**Background**

A mining contractor drills rings and fans of blast holes from drifts in hard rock. It needs an underground longhole drill rig that one operator can drive to a face, set up and run. The first two rigs must be at work within a year, with about 40 a year to follow. The maker builds mining machines. It has machining, plate, welding and paint shops, and regular suppliers of castings, forgings, extrusions, gears, heat treatment, mouldings, rubber, electronics and hydraulics.

**Goals**

- Drill a full 360° ring in a drift 4.0 m wide and 4.0 m high.
- Drill parallel upright holes over a span of 1.8 m without moving the carrier.
- Lean the drilling plane 25° forward and 40° back.
- Drill 28 m deep without reloading rods, and with nobody's hands on them.
- Carry a drill string of 400 kg.
- Drive at 10 km/h on the level and climb a ramp of 1 in 7, free of any mains cable.
- Cost no more than €450,000 to build.

**Constraints**

- The mine's drill steel is fixed: T45 rods 1,525 mm long, 46 mm in diameter and about 19 kg each, with 76 mm bits.
- Drilling runs on the mine's 400 V supply, with 92 kW installed, up to 70 m from the outlet.
- Width when travelling is at most 2.3 m, so that people can pass on both sides.
- Ground clearance is at least 280 mm.
- Operating mass is 17 t.
- The driver's place needs overhead protection to ISO 3449.
- The rig works in water, mud and rock dust. Wear parts must be replaceable underground.

The designer's answer:

## What the ring and the string ask

Twenty stored rods and one in the drill make 21 × 1.525 = 32.0 m of string, weighing 21 × 19 = 399 kg. In an up-hole that takes 3.9 kN from the feed force.

A rod change needs the rod, its male thread and the shank's thread: 1,525 + 90 + 90 = 1,705 mm. I set the feed stroke at 1,750 mm. The feed beam becomes 2,920 mm long, and the module 3.43 m from tail guard to shield bolts. This length has to turn inside 4 m, so it governs the layout.

## Getting there, reaching out, pushing

| Choice | Taken | Alternative, and why it loses |
|---|---|---|
| Steering | Frame hinged midway in a 3,100 mm wheelbase, ±40°; both axles follow one track | Rigid frame with front wheels at 40°: axle radii 4.82 and 3.69 m, so the rear cuts in by 1.1 m |
| Boom's footing | Beam pressed on the floor | Boom on the frame: the tyres give under the drill and the hole wanders |
| Side reach | Boom swings ±38° and extends from 1,140 to 1,625 mm: 2 × 1,625 × sin 38° = 2.00 m | Fixed 1,140 mm boom: 1.40 m. Cross slide: 1.8 m travel plus a 0.7 m roll ring is 2.5 m wide |
| Feed | Cylinder of 875 mm stroke; ropes double it | Direct cylinder: at least 3.5 m long when open, in a 2.92 m beam |
| Main structure | Welded plate | Castings: patterns must be paid for and delay the first two rigs |

A 74 kW diesel drives both axles hydrostatically. A 75 kW electric power pack runs the drill. A shuttle valve lets the diesel fold the boom without mains.

## Holding the boom still

I estimate the boom's worst moment on the front jacks at 95 kN m, still to be tested. Half of it on a plain 110 mm jack rod gives 47.5 kN m / 131 cm³ = 363 MPa. So each front jack has a 160 × 17.5 mm guided leg: 47.5 kN m / 252 cm³ = 188 MPa. The cylinder inside only pushes and pulls. Of the 450 mm stroke, 320 mm lifts the beam for travel and 130 mm reaches below floor level.

The telescope's pads are 310 mm apart at full extension. They carry about 160 kN on two 70 × 90 mm bronze faces, some 13 MPa.

## Does each axis have enough?

I take cradle and loaded module as 2,000 kg, of which the module is 1,600 kg, and the boom with its head as 750 kg.

| Axis | Needs | Has |
|---|---|---|
| Roll | 34 kN m, estimate to be tested | 2 × 4,000 N m × 85/17 = 40 kN m, about 38 after gear losses |
| Swing | 34 + 2,000 kg at 1.0 m + 750 kg at 0.7 m = 59 kN m. In a level hole the feed can add 31 kN × 1.28 m = 40 kN m, which the rear stinger must carry into the rock; its hold has to be worked out before release | 66 kN m at the ends of swing |
| Tilt | 2,000 kg at 1.6 m and 750 kg at 0.8 m, plus feed 31 kN × 0.9 m = 65 kN m | 2 × 198 kN × 0.22 m = 87 kN m |
| Extension | 25 kN lift + 32 kN pad friction | 105 kN |
| Slide | 16 kN weight + 31 kN feed | 64 kN pulling, 105 pushing |
| Feed | 3.9 kN string and the weight of drill and carriage, the rest for the bit | 63 mm bore at 200 bar: 62 / 2 = 31 kN |
| Travel, 1 in 7 | 24 kN slope + 5 kN rolling | 1,100 N m × 23 / 0.565 m = 45 kN |

Load-holding valves lock the cylinders. Spring brakes hold the roll, the axles and the rod store.

## The hammer as a stack of blocks

A bought rock drill would be quicker to fit. Our own keeps the wear parts in our supply, at the price of a development risk. Plain bodies are clamped by four M20 tie rods, so each is bored from its ends. The front nuts hold only the flushing housing, so the shank is changed with the hammer shut.

I expect 480 J at 46 Hz, or 22 kW, to be tested. The damper piston has a 2,011 mm² step: 40 kN at 200 bar, enough to stay forward against the 31 kN feed.

Rotation gives 610 × 31/17 = 1,110 N m before losses. Percussion takes 115 l/min at 200 bar (38 kW) and rotation 66 l/min at 192 bar (21 kW). At 85 % pump efficiency that is 70 kW from the 75 kW motor.

## Twenty rods without hands

The rods stand on a 225 mm radius, with 7 mm between their 63 mm couplings. Rubber pocket wheels clip them, guard rings enclose them, and flaps open only at the gate. Two arms swing a rod to the drill axis. Joints are broken in the centraliser, whose jaws close with 65 kN, because the fingers hold only about 200 N m.

With ten neighbouring pockets empty, the carousel is out of balance by 268 N m. Its gear motor gives 900 N m.

## Pieces and processes at 40 rigs a year

| Family | Material | Process, and what it asks of the shape |
|---|---|---|
| Frames, stabiliser, boom, cradle | S355, mostly 10 to 25 mm | Laser cutting, some folding, welding; pivot seats bored after welding |
| Covers, tanks, cabinets | S235, mostly 3 to 8 mm | Laser cutting and folding; bolted doors and panels |
| Feed beam | Aluminium 6063-T6 | Extruded: rails and inner ribs share one constant section. Steel would weigh nearly three times as much |
| Pad holders | Aluminium 6061-T6 | Extruded, sawn, drilled; one shape serves cradle and carriage, eight a rig |
| Slide pads | TPU | Constant V section, bonded into the holders |
| Rail covers | Stainless 304, 1.5 mm | Folded; they slide on and are replaceable |
| Drill bodies | 42CrMo4 | Milled and bored; cylinder bores ground |
| Piston, distributor, chuck, gears | 16MnCr5 | Turned, teeth hobbed, case-hardened, ground |
| Pivot pins | 42CrMo4 | Turned, hardened, ground |
| Bushes, liners | Phosphor bronze | Turned, pressed in |
| Hose drum, barrel shoes | Acetal | Machined; they run without grease |
| Diverter, rod seal | Natural rubber | Cut from sheet |

Axles, cylinders, slewing ring, engine, pumps, valves and switchgear are bought. At this volume their tooling would not pay.

## Oil and current across moving joints

Lines cross the frame hinge near its steering axis, above a guard over the cardan joints. A bundle with percussion, return, rotation, water, mist and bus lines runs outside the boom. It hangs free for 3.6 m to the boom head and 4.3 m to the feed; the motions take up 3.25 and 3.7 m. It limits roll to half a turn each way. On the feed, a drum travelling with the cylinder barrel keeps six hoses taut.

The cable reel holds 12 turns in each of three layers: π × 12 × (0.65 + 0.75 + 0.85) = 85 m. Full load is 165 A; the wound cable is rated for 172 A.

## Assembly and service

Frames are welded, painted and bushed, then joined at the hinge. Power units and covers follow, then canopy, stabiliser and boom. Feed, drill and rod store are built aside; the feed is hung in the cradle, then drill and store go onto it. Hoses and wheels come last.

Peel shims take up pad wear. For work at the hinge, a 100 × 25 mm bar locks the frames: 211 kN / (59 × 25 mm²) = 143 MPa.

## Check against the brief

| Target | Verdict |
|---|---|
| Full ring in 4.0 × 4.0 m | Met: ±180°, needing about 3.85 m over the rubber shield, with the slide in and the roll axis 2.0 m up |
| Parallel span 1.8 m | Met: 2.0 m of boom reach; at 1.8 m the shield clears the wall by 50 mm |
| Lean 25° forward | Met for rising and level holes: 30°. Missed for steep down-holes: the clamp ring of the rod store's shield meets the floor at about 18°. The shield must sit further back along the feed, behind the diverter; how far, and how it clears the centraliser's hoses, has to be worked out |
| Lean 40° back | Missed as a free range: 45° only with the boom near upright. Swung 25° or more, it meets the jacks at about 19°. A question for the buyer: must holes off the centre line lean back 40° too? The boom's foot would then have to move forward, which loads the jacks beyond 95 kN m |
| 28 m, no hands on rods | Met: 32 m of string, about 0.2 m of it inside the rig |
| 400 kg string | Met: 15 kN pull-back against 3.9 kN of string and some 4 kN of drill and carriage |
| 10 km/h; 1 in 7 | Ramp met by calculation: 45 kN against 29. Speed not shown: 10 km/h takes 1,940 rpm and 214 l/min at the travel motor, and the pump must be sized for that |
| 400 V, 92 kW | Met as installed power: 75 + 7.5 + 4 = 86.5 kW. The draw, about 92 kW with losses, leaves no margin: it must be measured, and the pumps set lower if it is more |
| 70 m from outlet | Met: about 80 m with two turns left on the reel |
| Width 2.3 m | Met: 2.05 m with the module upright and its free hose loop tied in |
| Clearance 280 mm | To be tested: 320 mm under the steel, if the upright module travels with its slide at least 200 mm out; a steering hose under the left rear body, which would hang to about 280 mm and leave no margin, is tied up at 330 mm |
| 17 t | To be tested on the scales |
| ISO 3449 | To be tested |
| Water, mud and rock dust | To be tested; boom scraper, stinger wipers, rail covers and a gasketed switch cabinet are there to keep them out |
| Wear parts replaceable underground | To be tested; shank, pads and rail covers are made for it |
| First two rigs in a year | To be tested; our own hammer is the main risk |
| €450,000 | Not costed; suppliers' prices and shop hours must be added up before release. Plate instead of castings, bought units and shared parts serve it |

Three more weak spots need care. With the wheels jacked more than 20 mm off the floor, the tilt cylinders meet the nose gussets before 45° back, at about 39° on full jack stroke. So the controller enforces both tilt limits, and stops the jacks short of full stroke for the brief's 40°; for that it reads a stroke sensor in the left front jack, which the beam ties to the right one, and an inclinometer on the beam to measure the tilt against. The idler bearings should last only some 1,100 hours at full torque; this stays open until I have worked out whether larger ones fit the gear case, or how often these must be changed. The gravest is rope life: at 31 kN in an 11 mm rope, needs testing, and a break in an up-hole drops drill and string. The rope that pulls forward must be doubled, 31 / 2 = 15.5 kN each, so that one holds if the other breaks. The tensioners' nuts need 28 mm between the ropes, so the sheave grows from 24 to 52 mm, and the cylinder's fork, 38 mm wide, with it; fork, bearing and anchors have to be worked out.

The model that follows has neither the doubled rope nor the moved shield yet. I hold back its release until they are made and the rear stinger's hold and the cost are worked out, and for the buyer's answer, which may move the boom's foot.

design.py (build123d, millimetres) builds the pieces and their assembly, and ends with product, the parts list, where each made piece names the folder of its shop programs. Its other words: bodies: what moves as one, the first standing still; joins: how the copies of a body hold; joints: a tree, each at 0 in the pose drawn; stops: copies that meet at the end of a range; loops: pins that close a linkage; couples: gears, screws, belts and cables; cables: drawn only; order: each copy with the way it comes from, and how far; show: about six seconds of the product at work; bends: pressed aside as the other moves; digs: goes into the ground; yearly: how many are made in a year; spec: the ratings, loads, sizes and flows of such a product; drives: what moves each axis; tools: tool points with their payload. Part 1 of 8:

FILE: design.py
"""Underground longhole drill rig: articulated carrier, stabiliser, telescopic boom and drilling module, set up to drill."""
import math
import re
from collections import namedtuple
from contextlib import contextmanager
from functools import wraps

from build123d import *


# Plate thicknesses
HEAVY, PLATE, MEDIUM, DECK, FOLD, SHEET, SKIN = 25, 20, 15, 10, 8, 4, 3
CLEAR = {3: 3.2, 4: 4.5, 6: 6.6, 8: 9, 10: 11, 12: 13.5, 16: 17.5, 20: 22}  # clearance holes
PIVOT_PLAY, PIN_PLAY, RUN_PLAY, TIGHT, RING_TIGHT = 0.2, 0.12, 0.1, 0.08, 0.04
EDGE_BREAK = 0.3  # every cut metal blank is dressed with a flap disc before it is bent, welded or painted

# Carrier: front axle at y = 0, the drill toward -y
HALF_WIDTH, HEIGHT, TAIL_Y = 995, 2830, 4970
WHEEL_R, TYRE_W, WHEELBASE = 565, 315, 3100
HINGE_Y = WHEELBASE / 2
STEER, ROCK, AXLE_RATIO = 40, 10, 23
HUB_X, DISC_T, STUD_CIRCLE, STUDS = 880, 14, 335, 10  # ISO 4107 wheel face: pilot 281, studs M22x1.5
FRAME_X, FRAME_LOW, FRAME_TOP = 450, 340, 1000
FRAME_IN = FRAME_X - HEAVY
DECK_Z = FRAME_TOP + DECK
NOSE_Y, NOSE_TOP, SLOPE_Y, CROSS_HEAD = -1480, 560, -800, 220
FRONT_END, REAR_START = HINGE_Y - 300, HINGE_Y + 300
CROSS_Y = (SLOPE_Y + 20, 700, FRONT_END - HEAVY)
AXLE_PAD_X, AXLE_PAD_Z, PINION_Y = 437, 640, 345
ARCH_FOOT, ARCH_HEAD, ARCH_R = 350, 340, 150  # the front axle's arch; its corners start clear of the pads' welds
AXLE_BOLTS = [(x, y) for x in (-60, 60) for y in (-130, 130)]
HINGE_Z, HINGE_BOSS, HINGE_KNEE = (411, 909), 70, 170
STEER_Z, STEER_FRONT, STEER_REAR = 740, (240, HINGE_Y - 130), (300, HINGE_Y + 720)
BEARER_W = 140
DROP_BOX_Y, DROP_BOX_FLANGES = 2400, (-245, 70)
DROP_BOX_BOLTS = [(x, z) for x in (-110, 110) for z in (-70, 270)]
TRUNNION, TRUNNION_Y, PEDESTAL_T, PEDESTAL_LOW, ROCKER_BUSH = 160, 245, 50, -122, 40
PEDESTAL_BOLTS = [(x, 175) for x in (-130, -45, 45, 130)]
BEARER_Z = 800
BEARER_Y = (WHEELBASE - 308, WHEELBASE + 308, 3660)
BEARER_BOLTS = [(x, y) for x in (-340, 340) for y in (-45, 45)]
POD_Y, POD_L, POD_Z, STEP_Y = (1950, 3700), 550, 380, 640
BODY_X, BODY_TOP, SHOULDER, WAIST_Z = 985, 1590, 90, 1335
POD_X, POWER_DECK_BOLTS = 718, [(s * (FRAME_X - HEAVY / 2), y) for s in (-1, 1) for y in (-150, 150)]
POD_BOLTS = [(x, y) for x in (-180, 180) for y in (-238, 238)]
HOOD_BOLT_X, CENTRE_BOLT_X, HOOD_BOLT_Z, DOOR_BOLT_Z = 700, 490, 1400, (480, 1240)
TANK_W, TANK_L, TANK_HEIGHTS = 500, 440, {"drilling": 850, "small": 380}  # 180 litres of drilling oil; 80 each of fuel and travel oil
TANK_PIPES = {"drilling": (50, [(-170, 120), (0, -120), (-85, 170)]), "small": (25, [(-170, 120), (-170, -40), (-170, -120)])}  # suction first, then returns; the drilling tank's third feeds the rotation pump
PIPE_STUB, FILLER_AT, LEVEL_AT = 30, (150, 0), (0, 140)
REEL_Y, REEL_Z, REEL_D, REEL_CORE, REEL_W = 4400, 900, 1000, 600, 640
REEL_JOURNAL, REEL_BEARING_BOLTS = 80, [(x, y) for x in (-82.5, 82.5) for y in (-82.5, 82.5)]  # flange bearing UCF 216
JACK_WINDOW, JACK_WINDOW_AT = (50, 60), (4800, 416)  # the far jack's hoses cross in front of the bumper
TRAILING_D, TURNS, LAYERS, WIND, FAIRLEAD_Y, FAIRLEAD_Z = 50, 12, 3, 295, 4925, 115
REEL_HOOD = [(4260, 1490), (4700, 1490), (4965, 1225), (4965, 700)]
REEL_HOOD_BOLTS = [(4590, 965), (4832, 900), (4832, 760)]
FENDER_Z, FENDER_Y = 1190, -480
POST_X, POST_Y, POST, SLEEVE, SLEEVE_TOP, POST_FOOT, POST_TOP = 760, 930, 120, 140, 1550, 1150, 2750
POST_BOLT_Z = (1250, 1470)
ROOF_Y, ROOF_X, ROOF_LAMP_Z = (-150, 1100), POST_X - POST / 2, 2770
Cabinet = namedtuple("Cabinet", "wide deep high")
SWITCH_CABINET, VALVE_CABINET, DASH = Cabinet(470, 400, 880), Cabinet(700, 365, 590), Cabinet(350, 250, 440)
CABINET_END, CABINET_WALL, LAMP_BOSS = 12, 6, 15
SEAT_Y, SEAT_BOLTS = 330, [(x, y) for x in (-255, 255) for y in (-150, 150)]  # wheel, joysticks and stop button lie within 660 of the driver's shoulder
COLUMN_AT, PEDAL_AT, DASH_STOP = (0, -200), [(-206, -200), (206, -200)], (-90, 160)
HOSE_COVER_Y, HOSE_COVER_X, HOSE_COVER_TOP = (-135, 205), -272, 1370  # ISO 3457: a shield over the pressure hoses beside the driver
HOSE_COVER_SCREWS = [(y, HOSE_COVER_TOP + 25) for y in (-30, 70, 170)]
COWL_Y, COWL_X, COWL_H, COWL_BOLTS = (-480, -267), 132, 215, [(x, y) for x in (-152, 152) for y in (-450, -320)]
HINGE_WINDOW, LONG_WINDOW, NOSE_WINDOW, EYE_WINDOW = (220, 160), (130, 310), (800, 220, 60), (150, 150, 70)  # ways for hoses
HINGE_WINDOW_Z, DECK_WINDOWS, LONG_WINDOW_AT, NOSE_WINDOW_AT, CABINET_WINDOW_AT, PILLAR_AT = 755, [(340, 40), (0, -365), (-340, 600)], (-350, 35), (0, 590), (-165, 105), (-360, -275)
SIDE_WINDOWS, DROP_BOX_WINDOWS = [(-255, STEER_Z), (255, STEER_Z)], [(-285, 880), (285, 880)]
LOCK_X, LOCK_Z, LUG_REACH, LOCK_HALF, LOCK_GAP = 390, 560, 90, 210, 32
LOCK_STOWED, LOCK_BOLTS = (-620, 420), [(-110, 0), (110, 0)]
SLIP_L, CARDAN_BEARING_BOLTS = 270, [(-125, 0), (125, 0)]  # from cross to cross
CARDAN_GUARD_D, CARDAN_GUARD_L, JOINT_GUARD_Z = 194, 250, 642
FIREWALL_X, FIREWALL_Y = 380, 2600
SUCTION_AT = (530, 1285)  # the rotation pump's suction hose runs under the left fender
SHUTTLE_AT, EXTINGUISHER_AT, FLUSH_VALVE_AT = (780, 70), (600, -175), (910, 300)
JACK_TEE_AT, BOOM_TEES, DIVIDER_AT = (150, 330), [(245, 290), (-245, 290)], (20, 250)
BUNDLE_D, BUNDLE_RISE, NOSE_CLAMP_AT, HEAD_CLAMP_Y = 88, 100, (-200, 240), -105
REAR_VALVES_AT = (4450, 560)
REAR_JACK_Y, BUMPER, TAIL_POST, TAIL_POST_TOP = 4740, 120, 80, 1250

# Stabiliser and outriggers
JACK_X, JACK_Y, JACK_PAD, GUIDE_PAD, JACK_STROKE, CLEARANCE = 630, -1865, 85, 110, 450, 320
GUIDE_TUBE, GUIDE_LEG, LEG_FOOT = 190, 160, (105, 125, 45)  # each front jack guides half of the boom's 95 kN m
BRACKET_X = JACK_X + GUIDE_PAD
DETECTOR_AT, BEAM_SENSOR, JACK_SOCKETS = (-1660, 640), (150, -1790), [(93, y, 700) for y in (-18, 18)]
JACK_BOLTS = [(y, z) for y in (-24, 24) for z in (130, 350, 570)]
JACK_FOOT_BOLTS = [(x, y) for x in (-64, 64) for y in (-70, 70)]
GUIDE_DOWEL_D, GUIDE_PAD_DEPTH = 30, 24
GUIDE_PAD_BOLTS, GUIDE_DOWELS = [(y, z) for y in (-48, 48) for z in (70, 230, 390, 550)], [(0, 70), (0, 550)]
LEG_FOOT_BOLTS, JACK_RIB_X = [(x, y) for x in (-78, -26, 26, 78) for y in (-102, 102)], 52
BEAM_Y, BEAM_TOP, BEAM_GAP = -2090, 220, 111
BEAM_FRONT, BEAM_BACK = BEAM_Y - BEAM_GAP / 2 - PLATE, JACK_Y + 132
JACK_Z, REAR_JACK_Z = BEAM_TOP + CLEARANCE + LEG_FOOT[2] + 20, HEAVY + CLEARANCE + 25
LEG_HINGE, LEG_HORN, LEG_PIN, LEG_FOLD = (790, 110), (700, 300), (1500, 110), 85
FORK_GAP, EYE_GAP, EYE_PLAY = 152, 52, 1
EYE = EYE_GAP - EYE_PLAY

# Boom
BOOM_Y, TILT_Z, SWING_RISE = -2500, 300, 180
TILT_BACK, TILT_FORWARD, SWING_RANGE = 45, 30, 38
ARM_X, ARM_TOP, TILT_LOW, TILT_HIGH = 430, 1075, (326, -20), (290, 1000)  # cylinder pins, from the tilt pin
SWING_LOW, SWING_HIGH = (290, -40), (225, 760)  # cylinder pins, from the swing pin
YOKE_Y = 156
BOOM_SHORT, EXTENSION = 1140, 485
TUBE_X, TUBE_Y, TUBE_TOP, PAD_GAP = 140, 150, 1000, 10
INNER_X, INNER_Y, INNER_LOW = TUBE_X - MEDIUM - PAD_GAP, TUBE_Y - PLATE - PAD_GAP, 100
EXTENSION_PINS = (130, 1038)
PAD_X, PAD_PEGS, MOUTH_PAD_Z, TAIL_PAD_Z = 80, [(0, -18), (0, 18)], TUBE_TOP - 55, INNER_LOW + 50  # 310 apart at full extension: 160 kN, 13 MPa
PAD_GREASE = 22
BOOM_NIPPLES = [(s * (PAD_X - PAD_GREASE), z) for s in (-1, 1) for z in (MOUTH_PAD_Z, TAIL_PAD_Z + EXTENSION)]  # the tail pads are greased with the boom run out
EAR_X, EAR_Z = SWING_HIGH[0] + 50, (SWING_HIGH[1] - 45, SWING_HIGH[1] + 55)
SCRAPER_BOLTS = [(x, y) for x in (-162, 162) for y in (-110, 110)]
HEAD_BACK, HEAD_R, LOBE_R, LOBE_ANGLE, RIM_T, RIM_H = 175, 395, 110, 55, 6, 74
HEAD_FACE = HEAD_BACK + HEAVY
ROLL_MODULE, RING_TEETH, PINION_TEETH, PINION_W = 8, 85, 17, 65
ROLL_CENTRES = ROLL_MODULE * (RING_TEETH + PINION_TEETH) / 2
RING_H, RING_INNER_CIRCLE, RING_OUTER_CIRCLE, RING_BOLTS = 90, 440, 590, 24
DRILL_OFFSET = 900  # from the boom's axis to the hole's

# Drilling module: the hole's axis is z, the roll axis lies at z = 0, +y points to the boom
SLIDE, FEED, FRONT_STINGER, REAR_STINGER, BLOW = 1050, 1750, 2000, 1500, 48
FEED_REAR, FEED_FRONT, FEED_X, FEED_TOP, FEED_BACK, FEED_WALL = -1040, 1880, 105, 150, 400, 20
RAIL_X, RAIL_Y, RAIL, COVER_T = 120, (175, 375), 22, 1.5
HOLDER_L, HOLDER_HALF, HOLDER_OUT, HOLDER_BOLTS = 180, 38, 65, [(50, z) for z in (-64, -32, 0, 32, 64)]
KEEPER_SCREWS, SHIM_SCREWS = [(38, -14), (38, 14)], [(0, -48), (0, 48)]
HOLDER_SHIM, HOLDER_STOP = 2, (DECK, 16)  # each holder is set 2 in or out by its shims
STOP_BAR_X = RAIL_X + HOLDER_OUT + HOLDER_SHIM
SLIDE_HALF = STOP_BAR_X + HOLDER_STOP[0] + 4
PAD_IN, PAD_OUT = 24.4, 36
CRADLE_Y = DRILL_OFFSET - HEAD_FACE - RING_H - HEAVY
CRADLE_HOLDERS, CRADLE_GAP, CRADLE_GUSSET_Z = (-400, 400), 111, 48
SHELF_Y, CARRIAGE_Y = RAIL_Y[1] + HOLDER_HALF, RAIL_Y[0] - HOLDER_HALF
SLIDE_Y, SLIDE_BASE, SLIDE_SENSOR = 510, -400, (490, 290)
SLIDE_WIRE = (-CRADLE_GAP / 2 - PLATE - 50, SLIDE_SENSOR[0])
SLIDE_FOOT_BOLTS = [(x, z) for x in (-70, 70) for z in (-81, -27, 27, 81)]
BRACKET_Z, FOOT_FRONT, FOOT_Y, FOOT_BACK, FOOT_BOLT_Z = 130, 228, 275, 322, (20, 80, 200, 260)
FOOT_BOLTS = [(FOOT_Y, z) for z in FOOT_BOLT_Z]
FRONT_STINGER_AT, REAR_STINGER_AT = (-300, 380), (315, 440)
STINGER_D, STINGER_LEG, STINGER_WALL, STINGER_SPARE = 150, 120, 10, 330
FRONT_MOUTH, REAR_MOUTH, STINGER_TIP = 1850, -1050, 230
SADDLE_BOLTS = [(x, z) for x in (-105, 105) for z in (-34, 34)]
FEED_RAM_Y, SHEAVE_PITCH, SHEAVE_Z, RETURN_X = 265, 170, (290, 1285), -58
DRUM_AT, DRUM_PITCH, DRUM_W, HOSES, HOSE_STEP, HOSE = (-215, 90, 1490), 250, 220, 6, 35, 26
DRUM_BORE = 40.2  # 0.32 of play on its steel pin, of which 0.11 is left at -30 C
HOSE_X = [DRUM_AT[0] - 23 - k * HOSE_STEP for k in range(HOSES)]
TRAY_Y, GUARD_BARS = 232, [(-520, 390), (-495, 200)]
ROD_D, ROD_L, ROD_THREAD, COUPLING_D, RODS, STORE_R, STORE_Z = 46, 1525, 90, 63, 20, 225, 225  # T45 rods; the feed leaves 20 clear at each end of the one that swings in
ROD_ARM, ROD_ARM_SWING, ROD_ARM_PARK, ROD_ARM_AIM = 400, 50, 7, 132
ROD_ARM_Z, POCKET_WHEEL_Z = (720, 1500), (520, 1700)
STORE_TUBES, STORE_TUBE = [(560, -316), (790, 300)], 80
STORE_BOLTS = [(300, 200), (300, 290), (370, 245)]
FINGERS, FINGER_OPEN = ("rear finger", "front finger"), 133
GATES, GATE_OPEN = ("rear gate", "front gate"), 70
JAWS = ("left centraliser jaw", "right centraliser jaw")
CLAMP, CLAMP_STROKE, CLAMP_BORE = 12, 20, 63  # the jaws meet a coupling after 12, and guide a rod at full stroke
GUIDE_BOLTS = [(x, y) for x in (-100, 100) for y in (-76, 76)]
CLAMP_BOLTS = [(x, y) for x in (155, 225) for y in (-45, 45)]
NOSE_Z = FEED_FRONT + PLATE
DIVERTER_Z, DIVERTER_D, DIVERTER_CIRCLE, DIVERTER_BOLTS = 2050, 1140, 620, 12
CLAMP_RING_D, ROD_SEAL_T = 350, 6
SHIELD_AT, SHIELD_Z, SHIELD_D = (560, -110), 2150, 980
CARRIAGE_L, CARRIAGE_HOLDERS, MANIFOLD_Z = 760, (110, 650), 560
STOP_NOSE, STOP_TIP_Y, STOP_Y, STOP_W, STOP_OUT, STOP_SCREW_Z = 20, 200, 245, 40, 40, (0, 45, 90)  # a holder strikes the nose and runs over the screwed leg
STOP_Z = (FEED_REAR + STOP_NOSE, FEED_REAR + FEED + CARRIAGE_L - STOP_NOSE)
STOP_SCREWS = [(STOP_Y, face + way * z) for face, way in zip(STOP_Z, (1, -1)) for z in STOP_SCREW_Z]

# Rock drill: z from its back
BODY, DRILL_L = 200, 1241
DRILL_STACK = dict(back=0, rear=60, front=310, cover=560, case=600, lid=660, flush=700, nose=900)
DRILL_FOOT = CARRIAGE_Y - PLATE
TIE_RODS = [(x, y) for x in (-72, 72) for y in (-72, 72)]
DRILL_MODULE, CHUCK_TEETH, IDLER_TEETH, DRIVE_TEETH, GEAR_W = 4, 31, 21, 17, 59.6
IDLER_Y = -DRILL_MODULE * (CHUCK_TEETH + IDLER_TEETH) / 2
MOTOR_Y = IDLER_Y - DRILL_MODULE * (IDLER_TEETH + DRIVE_TEETH) / 2
MOTOR_PILOT, MOTOR_HOLES = 82.55, 106.4  # SAE A two-bolt flange, ISO 3019-1
DRILL_BOLTS = [(x, z) for x in (-35, 35) for z in (30, 580, 680)]

# Control stand
STAND_AT, STAND_W, STAND_LOW, STAND_BAR, STAND_TOP, STAND_TUBE = (-1180, -6505), 890, 780, 1050, 1250, 22
STAND_LAMP_X, STAND_LAMP_Z, STAND_PANEL_Z, STAND_STOP_Z = 245, 915, 940, 820

SWING, EXTENDED, ROLL, SLID, FED, FRONT_STUNG = 20, 110, 23, 560, 1650, 60

# Bought cylinders: the base pin lies along y at the origin, the rod points to +z, the ports to +x
Ram = namedtuple("Ram", "bore rod tube stroke closed pin base_eye rod_eye neck enclosed steady", defaults=[False, 0])
STEER_RAM = Ram(80, 50, 95, 340, 660, 40, EYE, EYE, 60)
LEG_RAM = Ram(80, 50, 95, 290, 538, 40, BEAM_GAP - EYE_PLAY, FORK_GAP - EYE_PLAY, 50)
TILT_RAM = Ram(125, 60, 140, 400, 783, 50, FORK_GAP - EYE_PLAY, 61, 95)
SWING_RAM = Ram(100, 50, 115, 368, 608, 40, 2 * YOKE_Y - EYE_PLAY, EYE, 50)
EXTENSION_RAM = Ram(80, 50, 95, EXTENSION, EXTENSION_PINS[1] - EXTENSION_PINS[0], 40, 2 * (TUBE_X - MEDIUM) - EYE_PLAY, 2 * (INNER_X - MEDIUM) - EYE_PLAY, 50, True)
SLIDE_RAM = Ram(80, 50, 95, SLIDE, 1330, 40, CRADLE_GAP - EYE_PLAY, EYE, 65)
FRONT_STINGER_RAM = Ram(63, 45, 73, FRONT_STINGER, FRONT_STINGER + STINGER_SPARE + 60, 25, 80, 80, 60, True, STINGER_LEG - 2 * STINGER_WALL - 1.2)  # its head is guided in the leg: the rod buckles at 97 kN
REAR_STINGER_RAM = FRONT_STINGER_RAM._replace(stroke=REAR_STINGER, closed=REAR_STINGER + STINGER_SPARE + 60)
RAM_BASE, RAM_PISTON, BAR = 25, 45, 210
SLIDE_LUG_Z = SLIDE_BASE + SLIDE_RAM.closed + SLID

# Standard parts: bolts are class 10.9 and cap screws 12.9; all are torqued, and set with thread locker
HEXAGON = {6: (10, 4, 5.2), 8: (13, 5.3, 6.8), 10: (16, 6.4, 8.4), 12: (18, 7.5, 10.8), 16: (24, 10, 14.8), 20: (30, 12.5, 18)}  # across flats, head, nut
CAP = {4: (7, 3), 6: (10, 5), 8: (13, 6), 10: (16, 8), 12: (18, 10), 20: (30, 17)}  # head, key
PITCH = {3: 0.5, 4: 0.7, 6: 1, 8: 1.25, 10: 1.5, 12: 1.75, 16: 2, 20: 2.5, 24: 3, 45: 12.7}
FINE = {10: 1, 12: 1.5, 20: 1.5, 22: 1.5, 24: 1.5}  # ISO 9974 ports, grease nipples and wheel studs
RETAINER = {25: (4, 8, 16), 40: (6, 12, 25), 50: (6, 12, 25)}  # washer, its bolt and the bolt's length
KEY = {25: (8, 3.3), 32: (10, 3.3), 40: (12, 3.3), 55: (16, 4.3), 60: (18, 4.4)}  # DIN 6885: width, depth in the hub
KEYWAY_PLAY = 0.08  # the hubs' keyways are D10, the sliding fit of DIN 6885
VALVE_BOLTS = [(x, y) for x in (-135, 135) for y in (-35, 35)]
AUXILIARY_BOLTS = [(-110, 0), (110, 0)]
SENSOR_SCREWS, MODULE_SCREWS = [(-28, 0), (28, 0)], [(-90, 0), (90, 0)]
BOARD_L, BOARD_W, BOARD_T, BOARD_Z = 120, 90, 1.6, 10
BOARD_SCREWS = [(x, y) for x in (-30, 30) for y in (-40, 40)]
LID_SCREWS = [(x, y) for x in (-73, 73) for y in (-58, 58)]

S355, S235, CRMO, CASE, BRONZE = "structural steel S355", "mild steel S235", "alloy steel 42CrMo4", "case-hardening steel 16MnCr5", "phosphor bronze"
ORANGE, GREY, DARK, BLACK, STEEL = "#f2592b paint", "#77838c paint", "dark grey paint", "black paint", "steel"
CUT = Mode.SUBTRACT


def polar(r, angle, about=(0, 0)):
    return (about[0] + r * math.cos(math.radians(angle)), about[1] + r * math.sin(math.radians(angle)))


def circle_of(d, count, start=0, about=(0, 0)):
    return [polar(d / 2, start + 360 * k / count, about) for k in range(count)]


def shifted(points, dx, dy):
    return [(x + dx, y + dy, *radius) for x, y, *radius in points]


def symmetric(*half):
    """The corners of the right half, then their mirror images."""
    return [*half, *((-c[0], *c[1:]) for c in reversed(half))]


def pegs(z):
    return shifted(PAD_PEGS, -PAD_X, z) + shifted(PAD_PEGS, PAD_X, z)


def under_holders(pattern, along):
    return [(s * (RAIL_X + x), at + z) for s in (-1, 1) for at in along for x, z in pattern]


ROLL_MOTORS = [polar(ROLL_CENTRES, -90 + s * LOBE_ANGLE) for s in (1, -1)]
COVER_POSTS = [polar(366, a) for a in (10, 60, 120, 170, 250, 290)]
ARM_SHAFT = polar(ROD_ARM, ROD_ARM_AIM - 180)
GATE = ROD_ARM_AIM - ROD_ARM_SWING + 90  # the way from the carousel's axis to the rod that the arms take
STORE_AT = polar(-STORE_R, GATE, polar(ROD_ARM, GATE - 90, ARM_SHAFT))
CARDAN_BOLTS, GEAR_MOTOR_BOLTS, ROLL_MOTOR_BOLTS = circle_of(124, 4, 45), circle_of(140, 4, 45), circle_of(172, 12, 15)
INNER_RING_BOLTS, OUTER_RING_BOLTS = (circle_of(d, RING_BOLTS, 180 / RING_BOLTS) for d in (RING_INNER_CIRCLE, RING_OUTER_CIRCLE))
UNION_BOLTS, ROTOR_BOLTS, CLAMP_RING_BOLTS = circle_of(150, 4, 45), circle_of(80, 4, 45), circle_of(300, 5)
ROTATION_BOLTS, NOSE_BOLTS = circle_of(MOTOR_HOLES, 2, 0, (0, MOTOR_Y)), circle_of(126, 4, 45)


# ---------------------------------------------------------------- Features that many pieces share

PIECES = {}


def title(function):
    return re.sub(r" m(\d)", r" M\1", function.__name__[5:].replace("_", " ").capitalize())


def made(material=S355, finish=ORANGE, **more):
    def note(function):
        PIECES[title(function)] = {"folder": function.__name__[5:], "material": material, "finish": finish, **more}
        return function
    return note


def bought(name, kg=None, finish=None, material="steel", **more):
    def note(function):
        PIECES[title(function)] = {"bought": name, **({"grams": round(kg * 1000, 1), "finish": finish, "material": material} if kg else {}), **more}
        return function
    return note


def deburred(function):
    """Breaks the cut edges along both faces of a sheet that hands meet: its outline, vents and windows."""
    @wraps(function)
    def dressed():
        blank = function()
        front, back = blank.faces().sort_by(SortBy.AREA)[-2:]
        t = front.distance_to(back)
        with BuildPart() as part:
            add(blank)
            normals = {}
            for face in part.faces():
                for edge in face.edges().filter_by(lambda edge: not edge.is_closed and abs(edge.length - t) > 1e-4):
                    normals.setdefault(edge, []).append(face.normal_at(edge @ 0.5))
            chamfer([edge for edge, pair in normals.items() if abs(pair[0].dot(pair[-1])) < 0.1], EDGE_BREAK)
        return part.part
    return dressed


def thread(d, start, end, male=False, series=PITCH):
    return {"male": male, "d": d, "pitch": series[d], "from": list(start), "to": list(end)}


def corner(before, here, after):
    """Start, middle and end of the arc that rounds a corner (x, y, radius); a sharp corner is one point."""
    point = Vector(*here[:2])
    if len(here) < 3:
        return [point]
    a, b = ((Vector(*other[:2]) - point).normalized() for other in (before, after))
    half = math.acos(a.dot(b)) / 2
    back = here[2] / math.tan(half)
    return [point + a * back, point + (a + b).normalized() * (here[2] / math.sin(half) - here[2]), point + b * back]


def profile(*corners, on=Plane.XY):
    """A sketch through corners (x, y) or (x, y, radius)."""
    arcs = [corner(corners[k - 1], c, corners[(k + 1) % len(corners)]) for k, c in enumerate(corners)]
    with BuildSketch(on) as sketch:
        with BuildLine():
            for last, arc in zip(arcs[-1:] + arcs, arcs):
                if (last[-1] - arc[0]).length > 1e-6:
                    Line(last[-1], arc[0])
                if len(arc) == 3:
                    ThreePointArc(*arc)
        make_face()
    return sketch.sketch


def oblong(x0, x1, y0, y1, r=0, on=Plane.XY):
    return profile(*((x, y, r) if r else (x, y) for x, y in ((x0, y0), (x1, y0), (x1, y1), (x0, y1))), on=on)


def discs(*circles, on=Plane.XY):
    """A sketch of circles (diameter, centre) that run into each other."""
    with BuildSketch(on) as sketch:
        for d, centre in circles:
            with Locations(centre):
                Circle(d / 2)
    return sketch.sketch


def disc(d, centre=(0, 0), on=Plane.XY):
    return discs((d, centre), on=on)


def hexagon(flats, z=0):
    return profile(*circle_of(flats / math.cos(math.pi / 6), 6), on=Plane.XY.offset(z))


def folded(t, r, *path):
    """The section of a sheet that lies to the left of path, bent at inside radius r."""
    points = [Vector(*p) for p in path]
    ways = [(b - a).normalized() for a, b in zip(points, points[1:])]
    near, far = [], []
    for point, a, b in zip(points, ways[:1] + ways, ways + ways[-1:]):
        across = point + Vector(-a.Y - b.Y, a.X + b.X) * (t / (1 + a.dot(b)))
        turn = a.cross(b).Z
        radii = ((), ()) if abs(turn) < 1e-9 else ((r + t,), (r,)) if turn > 0 else ((r,), (r + t,))
        near.append((point.X, point.Y, *radii[0]))
        far.append((across.X, across.Y, *radii[1]))
    return profile(*near, *reversed(far))


def rolled(r, t, high, start, sweep):
    """A strip rolled to outside radius r."""
    revolve(oblong(r - t, r, 0, high, on=Plane.XZ.rotated((0, 0, start))), Axis.Z, sweep)


def turned(*corners, mode=Mode.ADD):
    """Revolves corners (diameter, z) about z."""
    revolve(profile(*((c[0] / 2, *c[1:]) for c in corners), on=Plane.XZ), Axis.Z, mode=mode)


def sleeve(outer, bore, length, lead=1):
    turned((bore + 2 * lead, 0), (outer - 2 * lead, 0), (outer, lead), (outer, length - lead), (outer - 2 * lead, length), (bore + 2 * lead, length), (bore, length - lead), (bore, lead))


def recess(bore, d, z0, z1):
    """A ring groove in a bore."""
    turned((bore - 1, z0), (d, z0), (d, z1), (bore - 1, z1), mode=CUT)


def block(x0, x1, y0, y1, z0, z1, r=0, mode=Mode.ADD):
    extrude(oblong(min(x0, x1), max(x0, x1), min(y0, y1), max(y0, y1), r, Plane.XY.offset(z0)), z1 - z0, mode=mode)


def barrel(d, start, end, mode=Mode.ADD):
    way = Vector(end) - Vector(start)
    extrude(disc(d, on=Plane(start, z_dir=way)), way.length, mode=mode)


def drill(d, start, end):
    barrel(d, start, end, CUT)


def tap(d, mouth, way, depth):
    """A blind tapped hole; the core hole runs on by three pitches."""
    drill(d, mouth, Vector(mouth) + Vector(way) * depth)
    drill(round(d - PITCH[d] + 0.01, 1), mouth, Vector(mouth) + Vector(way) * (depth + 3 * PITCH[d]))


def holes(d, *centres):
    with Locations(*centres):
        Hole(d / 2)


def window(sketch, depth=HEAVY):
    extrude(sketch, depth, both=True, mode=CUT)


def opening(size, at=(0, 0), grown=0, on=Plane.XY):
    wide, high, r = (*size, 20)[:3]
    return oblong(at[0] - wide / 2 - grown, at[0] + wide / 2 + grown, at[1] - high / 2 - grown, at[1] + high / 2 + grown, r + grown, on)


def bought_edging(kg):
    return bought("rubber U-section edging, cut to length", kg, "black rubber", "rubber NBR")


def edge_trim(size, t):
    with BuildPart() as trim:
        for z, high, grown in ((-3, 3, 8), (0, t, 0), (t, 3, 8)):
            extrude(opening(size, grown=grown, on=Plane.XY.offset(z)), high)
        window(opening(size, grown=-3), t + 3)
    return trim.part


def keyway(d, z0, z1):
    half = (KEY[d][0] + KEYWAY_PLAY) / 2
    block(0, d / 2 + KEY[d][1], -half, half, z0, z1, mode=CUT)


def keyed_shaft(d, z0, z1, key_from, key_to):
    barrel(d - 0.04, (0, 0, z0), (0, 0, z1))
    block(0, d / 2 + KEY[d][1] - 0.3, 0.02 - KEY[d][0] / 2, KEY[d][0] / 2 - 0.02, key_from, key_to)


def box_tube(side, wall, length):
    block(-side / 2, side / 2, -side / 2, side / 2, 0, length, 2 * wall)
    block(wall - side / 2, side / 2 - wall, wall - side / 2, side / 2 - wall, 0, length, wall, CUT)


def round_tube(d, wall, length):
    extrude(disc(d), length)
    holes(d - 2 * wall, (0, 0))


Bent = namedtuple("Bent", "d wall radius path")


def bent_tube(tube):
    with BuildLine() as line:
        FilletPolyline(*tube.path, radius=tube.radius)
    with BuildSketch(Plane(tube.path[0], z_dir=Vector(tube.path[1]) - Vector(tube.path[0]))) as ring:
        Circle(tube.d / 2)
        Circle(tube.d / 2 - tube.wall, mode=CUT)
    sweep(ring.sketch, line.wire())


BACKLASH = 0.06  # of the module


def gear(module, teeth, z=0):
    """Involute spur teeth of 20 degrees, one of them centred on +x, with the root that a hob to ISO 53 leaves."""
    pitch, alpha, nose = module * teeth / 2, math.radians(20), 0.25 * module
    sunk, involute = 1.25 * module - nose, lambda a: math.tan(a) - a
    land = math.pi * module / 4 + BACKLASH * module / 2 - sunk * math.tan(alpha) - nose / math.cos(alpha)
    root = []  # radius, and angle from the tooth's middle
    for slope in map(math.radians, (90, 75, 60, 45, 35, 28, 23)):
        x, y = (sunk / math.sin(slope) + nose) * math.cos(slope), pitch - sunk - nose * math.sin(slope)
        root.append((math.hypot(x, y), math.pi / teeth - math.atan2(x, y) + (sunk / math.tan(slope) - land) / pitch))
    radii = [root[-1][0] + (pitch + module - root[-1][0]) * f for f in (0.1, 0.3, 0.6, 1)]
    flank = root[-1:] + [(r, (math.pi / 2 - BACKLASH) / teeth + involute(alpha) - involute(math.acos(pitch * math.cos(alpha) / r))) for r in radii]
    with BuildSketch(Plane.XY.offset(z)) as sketch:
        at = lambda k, s, spot: Vector(polar(spot[0], 360 * k / teeth + s * math.degrees(spot[1])))
        edges = [Edge.make_spline([at(k, s, spot) for spot in curve]) for k in range(teeth) for s in (-1, 1) for curve in (root, flank)]
        for k in range(teeth):
            edges.append(Edge.make_three_point_arc(*(at(k, s, flank[-1]) for s in (-1, 0, 1))))
            edges.append(Edge.make_three_point_arc(at(k, 1, root[0]), at(k + 0.5, 0, root[0]), at(k + 1, -1, root[0])))
        make_face(edges)
    return sketch.sketch


def flanged_bush(bore, outer, length, flange, lip=5):
    """Pressed in toward -z until its flange seats on z = 0."""
    with BuildPart() as bush:
        turned((bore + 2, lip), (flange, lip), (flange, 0), (outer + TIGHT, 0), (outer + TIGHT, 2 - length), (outer - 1, -length), (bore + 2, -length), (bore, 1 - length), (bore, lip - 1))
    return bush.part


def hex_bolt(d, length):
    with BuildPart() as bolt:
        extrude(hexagon(HEXAGON[d][0]), HEXAGON[d][1])
        turned((0, 0), (d, 0), (d, 0.6 - length), (d - 1.2, -length), (0, -length))
    return bolt.part


def cap_screw(d, length):
    with BuildPart() as screw:
        turned((0, d), (CAP[d][0], d), (CAP[d][0], 0), (d, 0), (d, 0.5 - length), (d - 1, -length), (0, -length))
        extrude(hexagon(CAP[d][1], 0.45 * d), d, mode=CUT)
    return screw.part


def hex_nut(d):
    with BuildPart() as nut:
        extrude(hexagon(HEXAGON[d][0]), HEXAGON[d][2])
        holes(d, (0, 0))
    return nut.part


def screw_plug(d, length, collar):
    with BuildPart() as plug:
        turned((0, collar), (d + 5, collar), (d + 5, 0), (d, 0), (d, -length), (0, -length))
        extrude(hexagon(d / 2, collar - 7), 7, mode=CUT)
    return plug.part


PIN_HEAD, LOW_HEAD, PIN_FLANGE = 8, 4, 10
CIRCLIP_GROOVE, CIRCLIP_W, CIRCLIP_LAND = 37.5, 1.85, 4  # DIN 471, 40 x 1.75


def retaining_washer(d):
    with BuildPart() as washer:
        extrude(disc(d + 12), RETAINER[d][0])
        holes(CLEAR[RETAINER[d][1]], (0, 0))
    return washer.part


def headed_pin(d, grip, head=PIN_HEAD):
    """Its head bears on z = 0; a bolt in its other end draws a washer against the far cheek."""
    _, bolt, depth = RETAINER[d]
    shank = d - PIN_PLAY
    with BuildPart() as pin:
        turned((0, head), (d + 10, head), (d + 12, head - 1), (d + 12, 0), (shank, 0), (shank, 1 - grip), (shank - 2, -grip), (0, -grip))
        tap(bolt, (0, 0, -grip), (0, 0, 1), depth)
    return pin.part


def grooved_pin(d, grip):
    """Its low head bears on z = 0; a circlip lies behind the far cheek."""
    shank, groove = d - PIN_PLAY, -grip - EYE_PLAY
    end = groove - CIRCLIP_W - CIRCLIP_LAND
    with BuildPart() as pin:
        turned((0, LOW_HEAD), (d + 10, LOW_HEAD), (d + 12, LOW_HEAD - 1), (d + 12, 0), (shank, 0), (shank, end + 1), (shank - 2, end), (0, end))
        turned((CIRCLIP_GROOVE, groove), (d, groove), (d, groove - CIRCLIP_W), (CIRCLIP_GROOVE, groove - CIRCLIP_W), mode=CUT)
    return pin.part


def pivot_bolts(d):
    return circle_of(d + 32, 4, 45)


def pivot_pin(d, grip, outlet, nipples=1):
    """A main pivot: its flange is bolted to the fork, so that it turns in the bushes only. Grease comes out between them, or from each end in its own bush."""
    shank, end = d - PIVOT_PLAY, -grip - 4
    with BuildPart() as pin:
        turned((0, PIN_FLANGE), (d + 54, PIN_FLANGE), (d + 56, PIN_FLANGE - 1), (d + 56, 0), (shank, 0), (shank, end + 2), (shank - 4, end), (0, end))
        holes(CLEAR[10], *pivot_bolts(d))
        for face, z, way in ((PIN_FLANGE, -outlet, -1), (end, outlet - grip, 1))[:nipples]:
            drill(10, (0, 0, face), (0, 0, face + 10 * way))
            drill(10 - FINE[10], (0, 0, face), (0, 0, z + 8 * way))
            drill(6.5, (d / 2, 0, z), (0, 0, z))
    return pin.part


def ram_name(ram):
    return f"hydraulic cylinder {ram.bore}/{ram.rod} x {ram.stroke}, bushed eyes for {ram.pin} mm pins, with load-holding valve{' and guide ring' if ram.steady else ''}, {BAR} bar"


def bought_barrel(ram):
    return bought(ram_name(ram), round(6.2e-6 * ((ram.tube ** 2 - ram.bore ** 2) * ram.closed + 110 * ram.bore ** 2 + 3 * ram.pin ** 2 * ram.base_eye)), ORANGE)


def bought_rod(ram):
    return bought(ram_name(ram), round(6.2e-6 * (ram.rod ** 2 * ram.closed + RAM_PISTON * ram.bore ** 2 + 3 * ram.pin ** 2 * ram.rod_eye)), "chrome")


def ram_ports(ram):
    """Mouth and outward direction. Both ports lie at the base, where the hoses move least."""
    if ram.enclosed:
        return [(Vector(s * (ram.pin + 8), 0, ram.neck), Vector(0, 0, -1)) for s in (1, -1)]
    return [(Vector(ram.tube / 2 + 8, 0, z), Vector(1, 0, 0)) for z in (ram.neck + 45, ram.neck + 85)]


def ram_barrel(ram):
    floor, front = ram.neck + RAM_BASE, ram.closed - ram.neck - 12
    gland = floor + RAM_PISTON + ram.stroke
    with BuildPart() as part:
        turned((0, ram.neck), (ram.tube - 16, ram.neck), (ram.tube, ram.neck + 8), (ram.tube, front - 40), (ram.tube + 8, front - 40), (ram.tube + 8, front - 3), (ram.tube + 2, front),
               (ram.rod + 0.1, front), (ram.rod + 0.1, gland), (ram.bore, gland), (ram.bore, floor), (0, floor))
        barrel(2 * ram.pin, (0, -ram.base_eye / 2, 0), (0, ram.base_eye / 2, 0))
        block(-0.7 * ram.pin, 0.7 * ram.pin, -20, 20, 0, ram.neck)
        drill(ram.pin, (0, -ram.base_eye / 2, 0), (0, ram.base_eye / 2, 0))
        for mouth, out in ram_ports(ram):
            barrel(18 if ram.enclosed else 26, mouth - out * 14, mouth)
        if ram.steady:
            turned((ram.tube, front - 38), (ram.steady - 4, front - 38), (ram.steady, front - 36), (ram.steady, front - 8), (ram.steady - 4, front - 6), (ram.tube, front - 6))
        if not ram.enclosed:
            barrel(12, (ram.tube / 2 + 1, 0, ram.neck + 85), (ram.tube / 2 + 1, 0, front - 30))  # pipe to the rod side
            barrel(8, (ram.pin - 2, 0, 0), (ram.pin + 7, 0, 0))  # grease nipple
    return part.part


def ram_rod(ram):
    floor, shoulder = ram.neck + RAM_BASE, ram.closed - ram.neck
    with BuildPart() as part:
        turned((0, floor), (ram.bore - 0.1, floor), (ram.bore - 0.1, floor + RAM_PISTON), (ram.rod, floor + RAM_PISTON), (ram.rod, shoulder), (0, shoulder))
        barrel(ram.rod_eye - 4 if ram.rod_eye <= ram.rod else ram.rod, (0, 0, shoulder), (0, 0, ram.closed))
        barrel(2 * ram.pin, (0, -ram.rod_eye / 2, ram.closed), (0, ram.rod_eye / 2, ram.closed))
        drill(ram.pin, (0, -ram.rod_eye / 2, ram.closed), (0, ram.rod_eye / 2, ram.closed))
        if not ram.enclosed:
            barrel(8, (2 - ram.pin, 0, ram.closed), (-7 - ram.pin, 0, ram.closed))  # grease nipple
    return part.part


# ---------------------------------------------------------------- Front frame


@made()
def make_front_side_plate():
    with BuildPart() as part:
        extrude(profile((NOSE_Y, FRAME_LOW), *symmetric((-ARCH_FOOT, FRAME_LOW), (-ARCH_HEAD, AXLE_PAD_Z + HEAVY, ARCH_R)), (FRONT_END, FRAME_LOW), (FRONT_END, FRAME_TOP),
                        (SLOPE_Y, FRAME_TOP, 30), (NOSE_Y, NOSE_TOP)), HEAVY)
        holes(20, *shifted(LOCK_BOLTS, *LOCK_STOWED))
    return part.part


@made()
def make_cross_plate():
    with BuildPart() as part:
        extrude(oblong(-FRAME_IN, FRAME_IN, FRAME_LOW, FRAME_TOP), HEAVY)
        holes(180, (0, WHEEL_R))  # cardan shaft
        window(opening(HINGE_WINDOW, (0, HINGE_WINDOW_Z)))  # hoses and cables
        for at in SIDE_WINDOWS:
            window(opening(HINGE_WINDOW, at))  # steering cylinders or hoses
        holes(12, *shifted(CARDAN_BEARING_BOLTS, 0, WHEEL_R))
    return part.part


@made()
def make_hinge_wall():
    with BuildPart() as part:
        extrude(oblong(-FRAME_IN, FRAME_IN, FRAME_LOW, FRAME_TOP), HEAVY)
        holes(180, (0, WHEEL_R))
        holes(12, *shifted(CARDAN_BEARING_BOLTS, 0, WHEEL_R))
        window(opening(HINGE_WINDOW, (0, HINGE_WINDOW_Z)))
    return part.part


@made()
def make_axle_pad():
    with BuildPart() as part:
        extrude(oblong(-95, 95, -170, 170, 15), HEAVY)
        holes(20, *AXLE_BOLTS)
    return part.part


@made()
def make_cross_head():
    with BuildPart() as part:
        box_tube(CROSS_HEAD, 12, 2 * BRACKET_X)
    return part.part


@made()
def make_nose_gusset():
    with BuildPart() as part:  # with the side plates, two bear the boom's 95 kN m at 55 MPa
        front = NOSE_Y - CROSS_HEAD - HEAVY
        extrude(profile((front, CLEARANCE, 30), (NOSE_Y + 180, CLEARANCE), (NOSE_Y + 530, 420, 30), (NOSE_Y + 530, 860, 30), (NOSE_Y, 730, 80), (front, NOSE_TOP + 15, 40)), HEAVY)
        window(opening((CROSS_HEAD, CROSS_HEAD, 24), (NOSE_Y - CROSS_HEAD / 2, FRAME_LOW + CROSS_HEAD / 2), 0.2))  # the cross head runs through, and is welded all round
    return part.part


@made(S235)
def make_cardan_guard():
    with BuildPart() as part:
        round_tube(CARDAN_GUARD_D, SHEET, CARDAN_GUARD_L)  # keeps the hoses off the shaft
    return part.part


@made()
def make_joint_guard():
    with BuildPart() as part:
        extrude(profile(*symmetric((200, FRONT_END - HINGE_Y), (200, 230, 190))), FOLD)  # lies between the cardan's joints and the hoses that cross the hinge
    return part.part


@made()
def make_jack_bracket():
    with BuildPart() as part:
        heel = NOSE_Y - CROSS_HEAD - 20
        extrude(profile((NOSE_Y + 15, FRAME_LOW - 15, 20), (NOSE_Y + 15, NOSE_TOP + 20, 40), (JACK_Y + 190, 900, 200), (JACK_Y + 90, 1220, 30), (JACK_Y - 90, 1220, 30), (JACK_Y - 90, 610, 30), (heel - 80, 480, 300),
                        (heel, FRAME_LOW - 15, 20)), HEAVY)
        holes(CLEAR[20], *shifted(GUIDE_PAD_BOLTS, JACK_Y, JACK_Z))
        holes(GUIDE_DOWEL_D, *shifted(GUIDE_DOWELS, JACK_Y, JACK_Z))  # drilled and reamed through bracket and pad together, once the jack is set upright and bolted
        holes(6, *shifted(SENSOR_SCREWS, *DETECTOR_AT))
    return part.part


@made()
def make_hinge_fork_plate():
    with BuildPart() as part:
        root = FRONT_END - HINGE_Y
        extrude(profile(*symmetric((FRAME_X, root), (FRAME_X, root + 45, 15), (225, root + 110, 120), (55, 85, 70))), HEAVY)  # its wings end on the side plates
        holes(70, (0, 0))
        holes(10, *pivot_bolts(70))
    return part.part


@made()
def make_hinge_tongue():
    with BuildPart() as part:
        root = REAR_START - HINGE_Y
        extrude(profile(*symmetric((65, -100, 80), (250, root - 130, 200), (FRAME_X, root - 50, 15), (FRAME_X, root))), HEAVY)  # it spans from side plate to side plate with its 131 kN, at under 130 MPa
        holes(130.4, (0, 0))
    return part.part


@made()
def make_hinge_knee():
    with BuildPart() as part:  # behind a tongue or fork, from the wall to the side plate
        extrude(profile((12, 0), (HINGE_KNEE, 0), (HINGE_KNEE, 15), (15, HINGE_KNEE), (0, HINGE_KNEE), (0, 12)), HEAVY)
    return part.part


@made()
def make_hinge_boss():
    with BuildPart() as part:
        sleeve(130, 85, HINGE_BOSS)
    return part.part


@made(BRONZE, "bronze")
def make_hinge_bush():
    return flanged_bush(70, 85, 30, 110, 5.5)


@made()
def make_steering_lug():
    with BuildPart() as part:
        extrude(profile(*symmetric((90, FRONT_END - STEER_FRONT[1]), (40, 48, 42))), PLATE)
        holes(40, (0, 0))
    return part.part


@made()
def make_steering_anchor():
    with BuildPart() as part:  # welded into the corner of side plate and drop box wall, which lies in line with the cylinder
        out, back = FRAME_IN - STEER_REAR[0], DROP_BOX_Y - STEER_REAR[1]
        extrude(profile((-48, -48, 42), (out - 45, -48, 40), (out - 12, -110), (out, -110), (out, back - 12), (out - 12, back), (-130, back)), PLATE)
        holes(40, (0, 0))
    return part.part


@made()
def make_front_deck():
    with BuildPart() as part:
        extrude(oblong(-FRAME_X, FRAME_X, SLOPE_Y + 10, FRONT_END), DECK)
        holes(10, *shifted(SEAT_BOLTS, 0, SEAT_Y), *shifted(AUXILIARY_BOLTS, *COLUMN_AT))
        holes(8, *COWL_BOLTS)
        holes(6, *(p for at in PEDAL_AT for p in shifted(SENSOR_SCREWS, *at)))
        for size, at in (((100, 100), PILLAR_AT), (LONG_WINDOW, LONG_WINDOW_AT), *((EYE_WINDOW, at) for at in DECK_WINDOWS)):
            window(opening(size, at))  # cables and hoses
    return part.part


@made()
def make_nose_deck():
    with BuildPart() as part:
        extrude(oblong(-FRAME_X, FRAME_X, 10, math.hypot(SLOPE_Y - NOSE_Y, FRAME_TOP - NOSE_TOP) - 10), DECK)
        window(opening(NOSE_WINDOW, NOSE_WINDOW_AT))  # the boom's hoses leave the frame here
        holes(6, *shifted([(y, x) for x, y in SENSOR_SCREWS], *JACK_TEE_AT))
    return part.part


@bought_edging(0.3)
def make_hinge_edging():
    return edge_trim(HINGE_WINDOW, HEAVY)


@bought_edging(0.2)
def make_long_edging():
    return edge_trim(LONG_WINDOW, DECK)


@bought_edging(0.4)
def make_nose_edging():
    return edge_trim(NOSE_WINDOW, DECK)


@bought_edging(0.1)
def make_eye_edging():
    return edge_trim(EYE_WINDOW, DECK)


@made(S355, "red paint")
def make_locking_bar():
    with BuildPart() as part:  # pinned across the hinge for service. ISO 10570 asks for twice the steering's force, 211 kN: 143 MPa beside the eyes, 84 in the pins
        extrude(oblong(-LOCK_HALF - 60, LOCK_HALF + 60, -50, 50, 45), HEAVY)
        holes(41, *symmetric((LOCK_HALF, 0)))
        holes(CLEAR[20], *LOCK_BOLTS)
    return part.part

@made()
@deburred
def make_front_fender():
    with BuildPart() as part:
        extrude(folded(DECK, 20, (FENDER_Y + DECK, FENDER_Z - 110), (FENDER_Y + DECK, FENDER_Z - DECK), (STEP_Y, FENDER_Z - DECK), (STEP_Y, POD_Z)), HALF_WIDTH - FRAME_X)
        for x, y in shifted(POD_BOLTS, (HALF_WIDTH - FRAME_X) / 2, FENDER_Y + VALVE_CABINET.wide / 2):
            drill(10, (y, FENDER_Z, x), (y, FENDER_Z - DECK, x))
    return part.part


@made()
def make_fender_wall():
    with BuildPart() as part:
        extrude(oblong(FENDER_Y + 40, STEP_Y - 30, DECK_Z - 80, FENDER_Z - DECK), DECK)
    return part.part


@made()
def make_post_sleeve():
    with BuildPart() as part:
        box_tube(SLEEVE, 8, SLEEVE_TOP - POD_Z)
        for z in POST_BOLT_Z:
            drill(CLEAR[16], (0, SLEEVE / 2, z - POD_Z), (0, 0, z - POD_Z))
    return part.part


@made()
def make_sleeve_brace():
    with BuildPart() as part:
        extrude(oblong(FRAME_X, POST_X - SLEEVE / 2, POD_Z, FRAME_TOP), PLATE)
        window(oblong(FRAME_X + 60, POST_X - SLEEVE / 2 - 60, POD_Z + 200, FRAME_TOP - 200, 40))
    return part.part


# ---------------------------------------------------------------- Canopy, to ISO 3449


@made()
def make_canopy_post():
    with BuildPart() as part:
        box_tube(POST, 8, POST_TOP - POST_FOOT)
        for z in POST_BOLT_Z:
            drill(CLEAR[16], (0, POST / 2, z - POST_FOOT), (0, 0, z - POST_FOOT))
    return part.part


@made()
def make_post_nut_bar():
    with BuildPart() as part:
        extrude(oblong(-30, 30, POST_FOOT, POST_BOLT_Z[1] + 40, 5), PLATE)
        holes(16, *((0, z) for z in POST_BOLT_Z))
    return part.part


@made()
def make_tapped_boss():
    with BuildPart() as part:
        extrude(disc(36), LAMP_BOSS)
        holes(10, (0, 0))
    return part.part


@made()
def make_post_cap():
    with BuildPart() as part:
        extrude(oblong(-POST / 2, POST / 2, -POST / 2, POST / 2, 16), FOLD)
    return part.part


@made()
def make_roof_beam():
    with BuildPart() as part:
        box_tube(POST, 8, 2 * (ROOF_X - MEDIUM))
    return part.part


@made()
def make_roof_rail():
    with BuildPart() as part:
        box_tube(60, 5, 2 * (ROOF_X - MEDIUM))
    return part.part


@made()
def make_roof_cheek():
    with BuildPart() as part:
        top = HEIGHT - FOLD
        extrude(profile((ROOF_Y[0] + FOLD, 2720), (500, 2660), (POST_Y - 80, 2570, 40), (ROOF_Y[1] - 80, 2570, 40), (ROOF_Y[1] - FOLD, 2720), (ROOF_Y[1] - FOLD, top, 42), (ROOF_Y[0] + FOLD, top, 42)), MEDIUM)
    return part.part


@made()
@deburred
def make_roof_plate():
    with BuildPart() as part:
        extrude(folded(FOLD, 40, (ROOF_Y[1], 2720), (ROOF_Y[1], HEIGHT), (ROOF_Y[0], HEIGHT), (ROOF_Y[0], 2720)), 2 * ROOF_X)
    return part.part


@made()
def make_lamp_tab():
    with BuildPart() as part:
        extrude(profile((0, -35), (95, -35, 30), (95, 35, 30), (0, 35)), MEDIUM)
        holes(10, (60, 0))
    return part.part


# ---------------------------------------------------------------- Cabinets and tanks: a folded shell between two end plates, with a bolted door


def cabinet_shell(size):
    extrude(folded(CABINET_WALL, 8, (size.wide / 2, 0), (size.wide / 2, size.deep), (-size.wide / 2, size.deep), (-size.wide / 2, 0)), size.high)


def door_bolts(size):
    return [(s * (size.wide / 2 - 50), z) for s in (-1, 1) for z in (CABINET_END / 2, size.high - CABINET_END / 2)]


def plain_end(size):
    extrude(profile(*symmetric((size.wide / 2 - CABINET_WALL, 0), (size.wide / 2 - CABINET_WALL, size.deep - CABINET_WALL, 9))), CABINET_END)


def cabinet_end(size):
    plain_end(size)
    for x, z in door_bolts(size)[::2]:
        tap(6, (x, 0, z), (0, 1, 0), 16)


def cabinet_door(size):
    extrude(oblong(-size.wide / 2, size.wide / 2, 0, size.high, 3), SKIN)
    holes(CLEAR[6], *door_bolts(size))


def back_holes(size, d, centres):
    for x, z in centres:
        drill(d, (x, size.deep, z), (x, size.deep - CABINET_WALL, z))


def tank_top(kind):
    d, spots = TANK_PIPES[kind]
    extrude(oblong(-TANK_W / 2, TANK_W / 2, -TANK_L / 2, TANK_L / 2, 3), FOLD)
    holes(54, FILLER_AT)
    holes(d + 0.4, *spots)


def tank_wall(high):
    with BuildPart() as wall:  # two of these close a tank
        extrude(folded(SHEET, 6, (SHEET - TANK_W / 2, -TANK_L / 2), (TANK_W / 2, -TANK_L / 2), (TANK_W / 2, TANK_L / 2)), high)
    return wall.part


VALVE_CABINET_BOLTS = [(y, 89.5) for y in (-238, 238)]
SWITCH_CABINET_BOLTS = [(x, y) for x in (-160, 160) for y in (60, 220)]
SWITCHGEAR_Z = (625, 300, 110)  # 150 are free for the lugs above and below the breaker
DOOR_RIM, GASKET = 34, 2.5  # the gasket is squeezed from 3
SEALING_SCREWS = [(x * (SWITCH_CABINET.wide - DOOR_RIM) / 2, DOOR_RIM / 2 + k * (SWITCH_CABINET.high - DOOR_RIM) / 4) for x in (-1, 0, 1) for k in range(5) if x or k in (0, 4)]
DOOR_OUT = CABINET_WALL + GASKET
ENTRY_SCREWS = [(x, y) for x in (-150, 150) for y in (237, 377)]
MAINS_D, MOTOR_LEAD_D = 44, 38  # rubber cables for 90 C: 4 x 70 mm2, 230 A, and 7 x 25 mm2, 90 A a core
ENTRIES = [(MAINS_D, 0, 314), (MOTOR_LEAD_D, 180, 304), (12, 130, 345), (12, 130, 270), (14, -145, 345), (12, -145, 305), (12, -145, 270), (8, -185, 345), (8, -185, 270), (10, -185, 305), (10, 95, 305), (8, -100, 305)]  # cable, x, y


def door_rim(t, hole):
    with BuildPart() as rim:
        half, high = SWITCH_CABINET.wide / 2, SWITCH_CABINET.high
        extrude(oblong(-half, half, 0, high, 3), t)
        window(oblong(DOOR_RIM - half, half - DOOR_RIM, DOOR_RIM, high - DOOR_RIM, 10))
        holes(hole, *SEALING_SCREWS)
    return rim.part
CABINET_VALVES, CABINET_MODULE, CABINET_LAMP, DASH_LAMP = (110, 330), (-190, 330), (165, 370), (15, 215)


@made(S235)
def make_valve_cabinet_shell():
    with BuildPart() as part:
        cabinet_shell(VALVE_CABINET)
        back_holes(VALVE_CABINET, CLEAR[8], shifted(VALVE_BOLTS, *CABINET_VALVES))
        back_holes(VALVE_CABINET, 6, shifted(MODULE_SCREWS, *CABINET_MODULE))
        back_holes(VALVE_CABINET, 6, [(FENDER_Y + VALVE_CABINET.wide / 2 - y, z - FENDER_Z) for y, z in HOSE_COVER_SCREWS])
        window(opening(LONG_WINDOW[::-1], CABINET_WINDOW_AT, on=Plane.XZ.offset(-VALVE_CABINET.deep)))  # hoses
        for z in (50, 95, 140):
            window(oblong(50, VALVE_CABINET.deep - 60, z, z + 12, 5, Plane.YZ.offset(VALVE_CABINET.wide / 2)))  # vents
    return part.part


@made(S235)
def make_valve_cabinet_floor():
    with BuildPart() as part:
        cabinet_end(VALVE_CABINET)
        holes(CLEAR[10], *VALVE_CABINET_BOLTS)
    return part.part


@made(S235)
def make_valve_cabinet_top():
    with BuildPart() as part:
        cabinet_end(VALVE_CABINET)
    return part.part


@made(S235)
def make_valve_cabinet_door():
    with BuildPart() as part:
        cabinet_door(VALVE_CABINET)
    return part.part


CABINET_BACK = SKIN - HALF_WIDTH + VALVE_CABINET.deep
HOSE_COVER = [(CABINET_BACK, HOSE_COVER_TOP + 45), (CABINET_BACK, HOSE_COVER_TOP), (HOSE_COVER_X - 130, HOSE_COVER_TOP), (HOSE_COVER_X - SKIN, HOSE_COVER_TOP - 130), (HOSE_COVER_X - SKIN, DECK_Z)]


@made(S235)
def make_hose_cover():
    with BuildPart() as part:
        extrude(folded(SKIN, 6, *HOSE_COVER), HOSE_COVER_Y[1] - HOSE_COVER_Y[0], dir=(0, 0, 1))
        for y, z in HOSE_COVER_SCREWS:
            drill(CLEAR[6], (CABINET_BACK, z, HOSE_COVER_Y[1] - y), (CABINET_BACK + SKIN, z, HOSE_COVER_Y[1] - y))
    return part.part


@made(S235)
def make_hose_cover_cheek():
    with BuildPart() as part:
        _, top, *bends, foot = HOSE_COVER
        extrude(profile(top, *((*at, 6) for at in bends), foot, (1 - FRAME_X, DECK_Z), (1 - FRAME_X, FENDER_Z + 1), (CABINET_BACK, FENDER_Z + 1)), SKIN, dir=(0, 0, 1))
    return part.part


@made(S235)
def make_steering_cowl():
    with BuildPart() as part:  # over the steering unit's hoses; it is open to the front only
        extrude(folded(SKIN, 4, *symmetric((-COWL_X - 31, 0), (-COWL_X, 0), (-COWL_X, COWL_H))), COWL_Y[1] - COWL_Y[0], dir=(0, 0, 1))
        for x, y in COWL_BOLTS:
            drill(CLEAR[8], (x, 0, COWL_Y[1] - y), (x, SKIN, COWL_Y[1] - y))
    return part.part


@made()
def make_dash_pillar():
    with BuildPart() as part:
        box_tube(POST, 8, 330)
    return part.part


@made(S235)
def make_dash_shell():
    with BuildPart() as part:
        cabinet_shell(DASH)
    return part.part


@made(S235)
def make_dash_floor():
    with BuildPart() as part:
        cabinet_end(DASH)
        window(oblong(-105, -5, DASH.deep / 2 - 50, DASH.deep / 2 + 50, 15))  # cables
    return part.part


@made(S235)
def make_dash_top():
    with BuildPart() as part:
        cabinet_end(DASH)
    return part.part


@made(S235, DARK)
def make_dash_panel():
    with BuildPart() as part:
        extrude(oblong(-DASH.wide / 2, DASH.wide / 2, -4, DASH.high + 4, 3), CABINET_WALL)
        holes(CLEAR[6], *door_bolts(DASH))
        holes(6, *shifted(AUXILIARY_BOLTS, 0, 300), *shifted(SENSOR_SCREWS, *DASH_STOP))
        holes(30, DASH_STOP)
        window(oblong(-85, 85, 245, 355, 15))
    return part.part


@made(S235, GREY)
def make_switch_cabinet_shell():
    with BuildPart() as part:
        cabinet_shell(SWITCH_CABINET)
        back_holes(SWITCH_CABINET, 6, [p for z in SWITCHGEAR_Z for p in shifted(AUXILIARY_BOLTS, 0, z)])
    return part.part
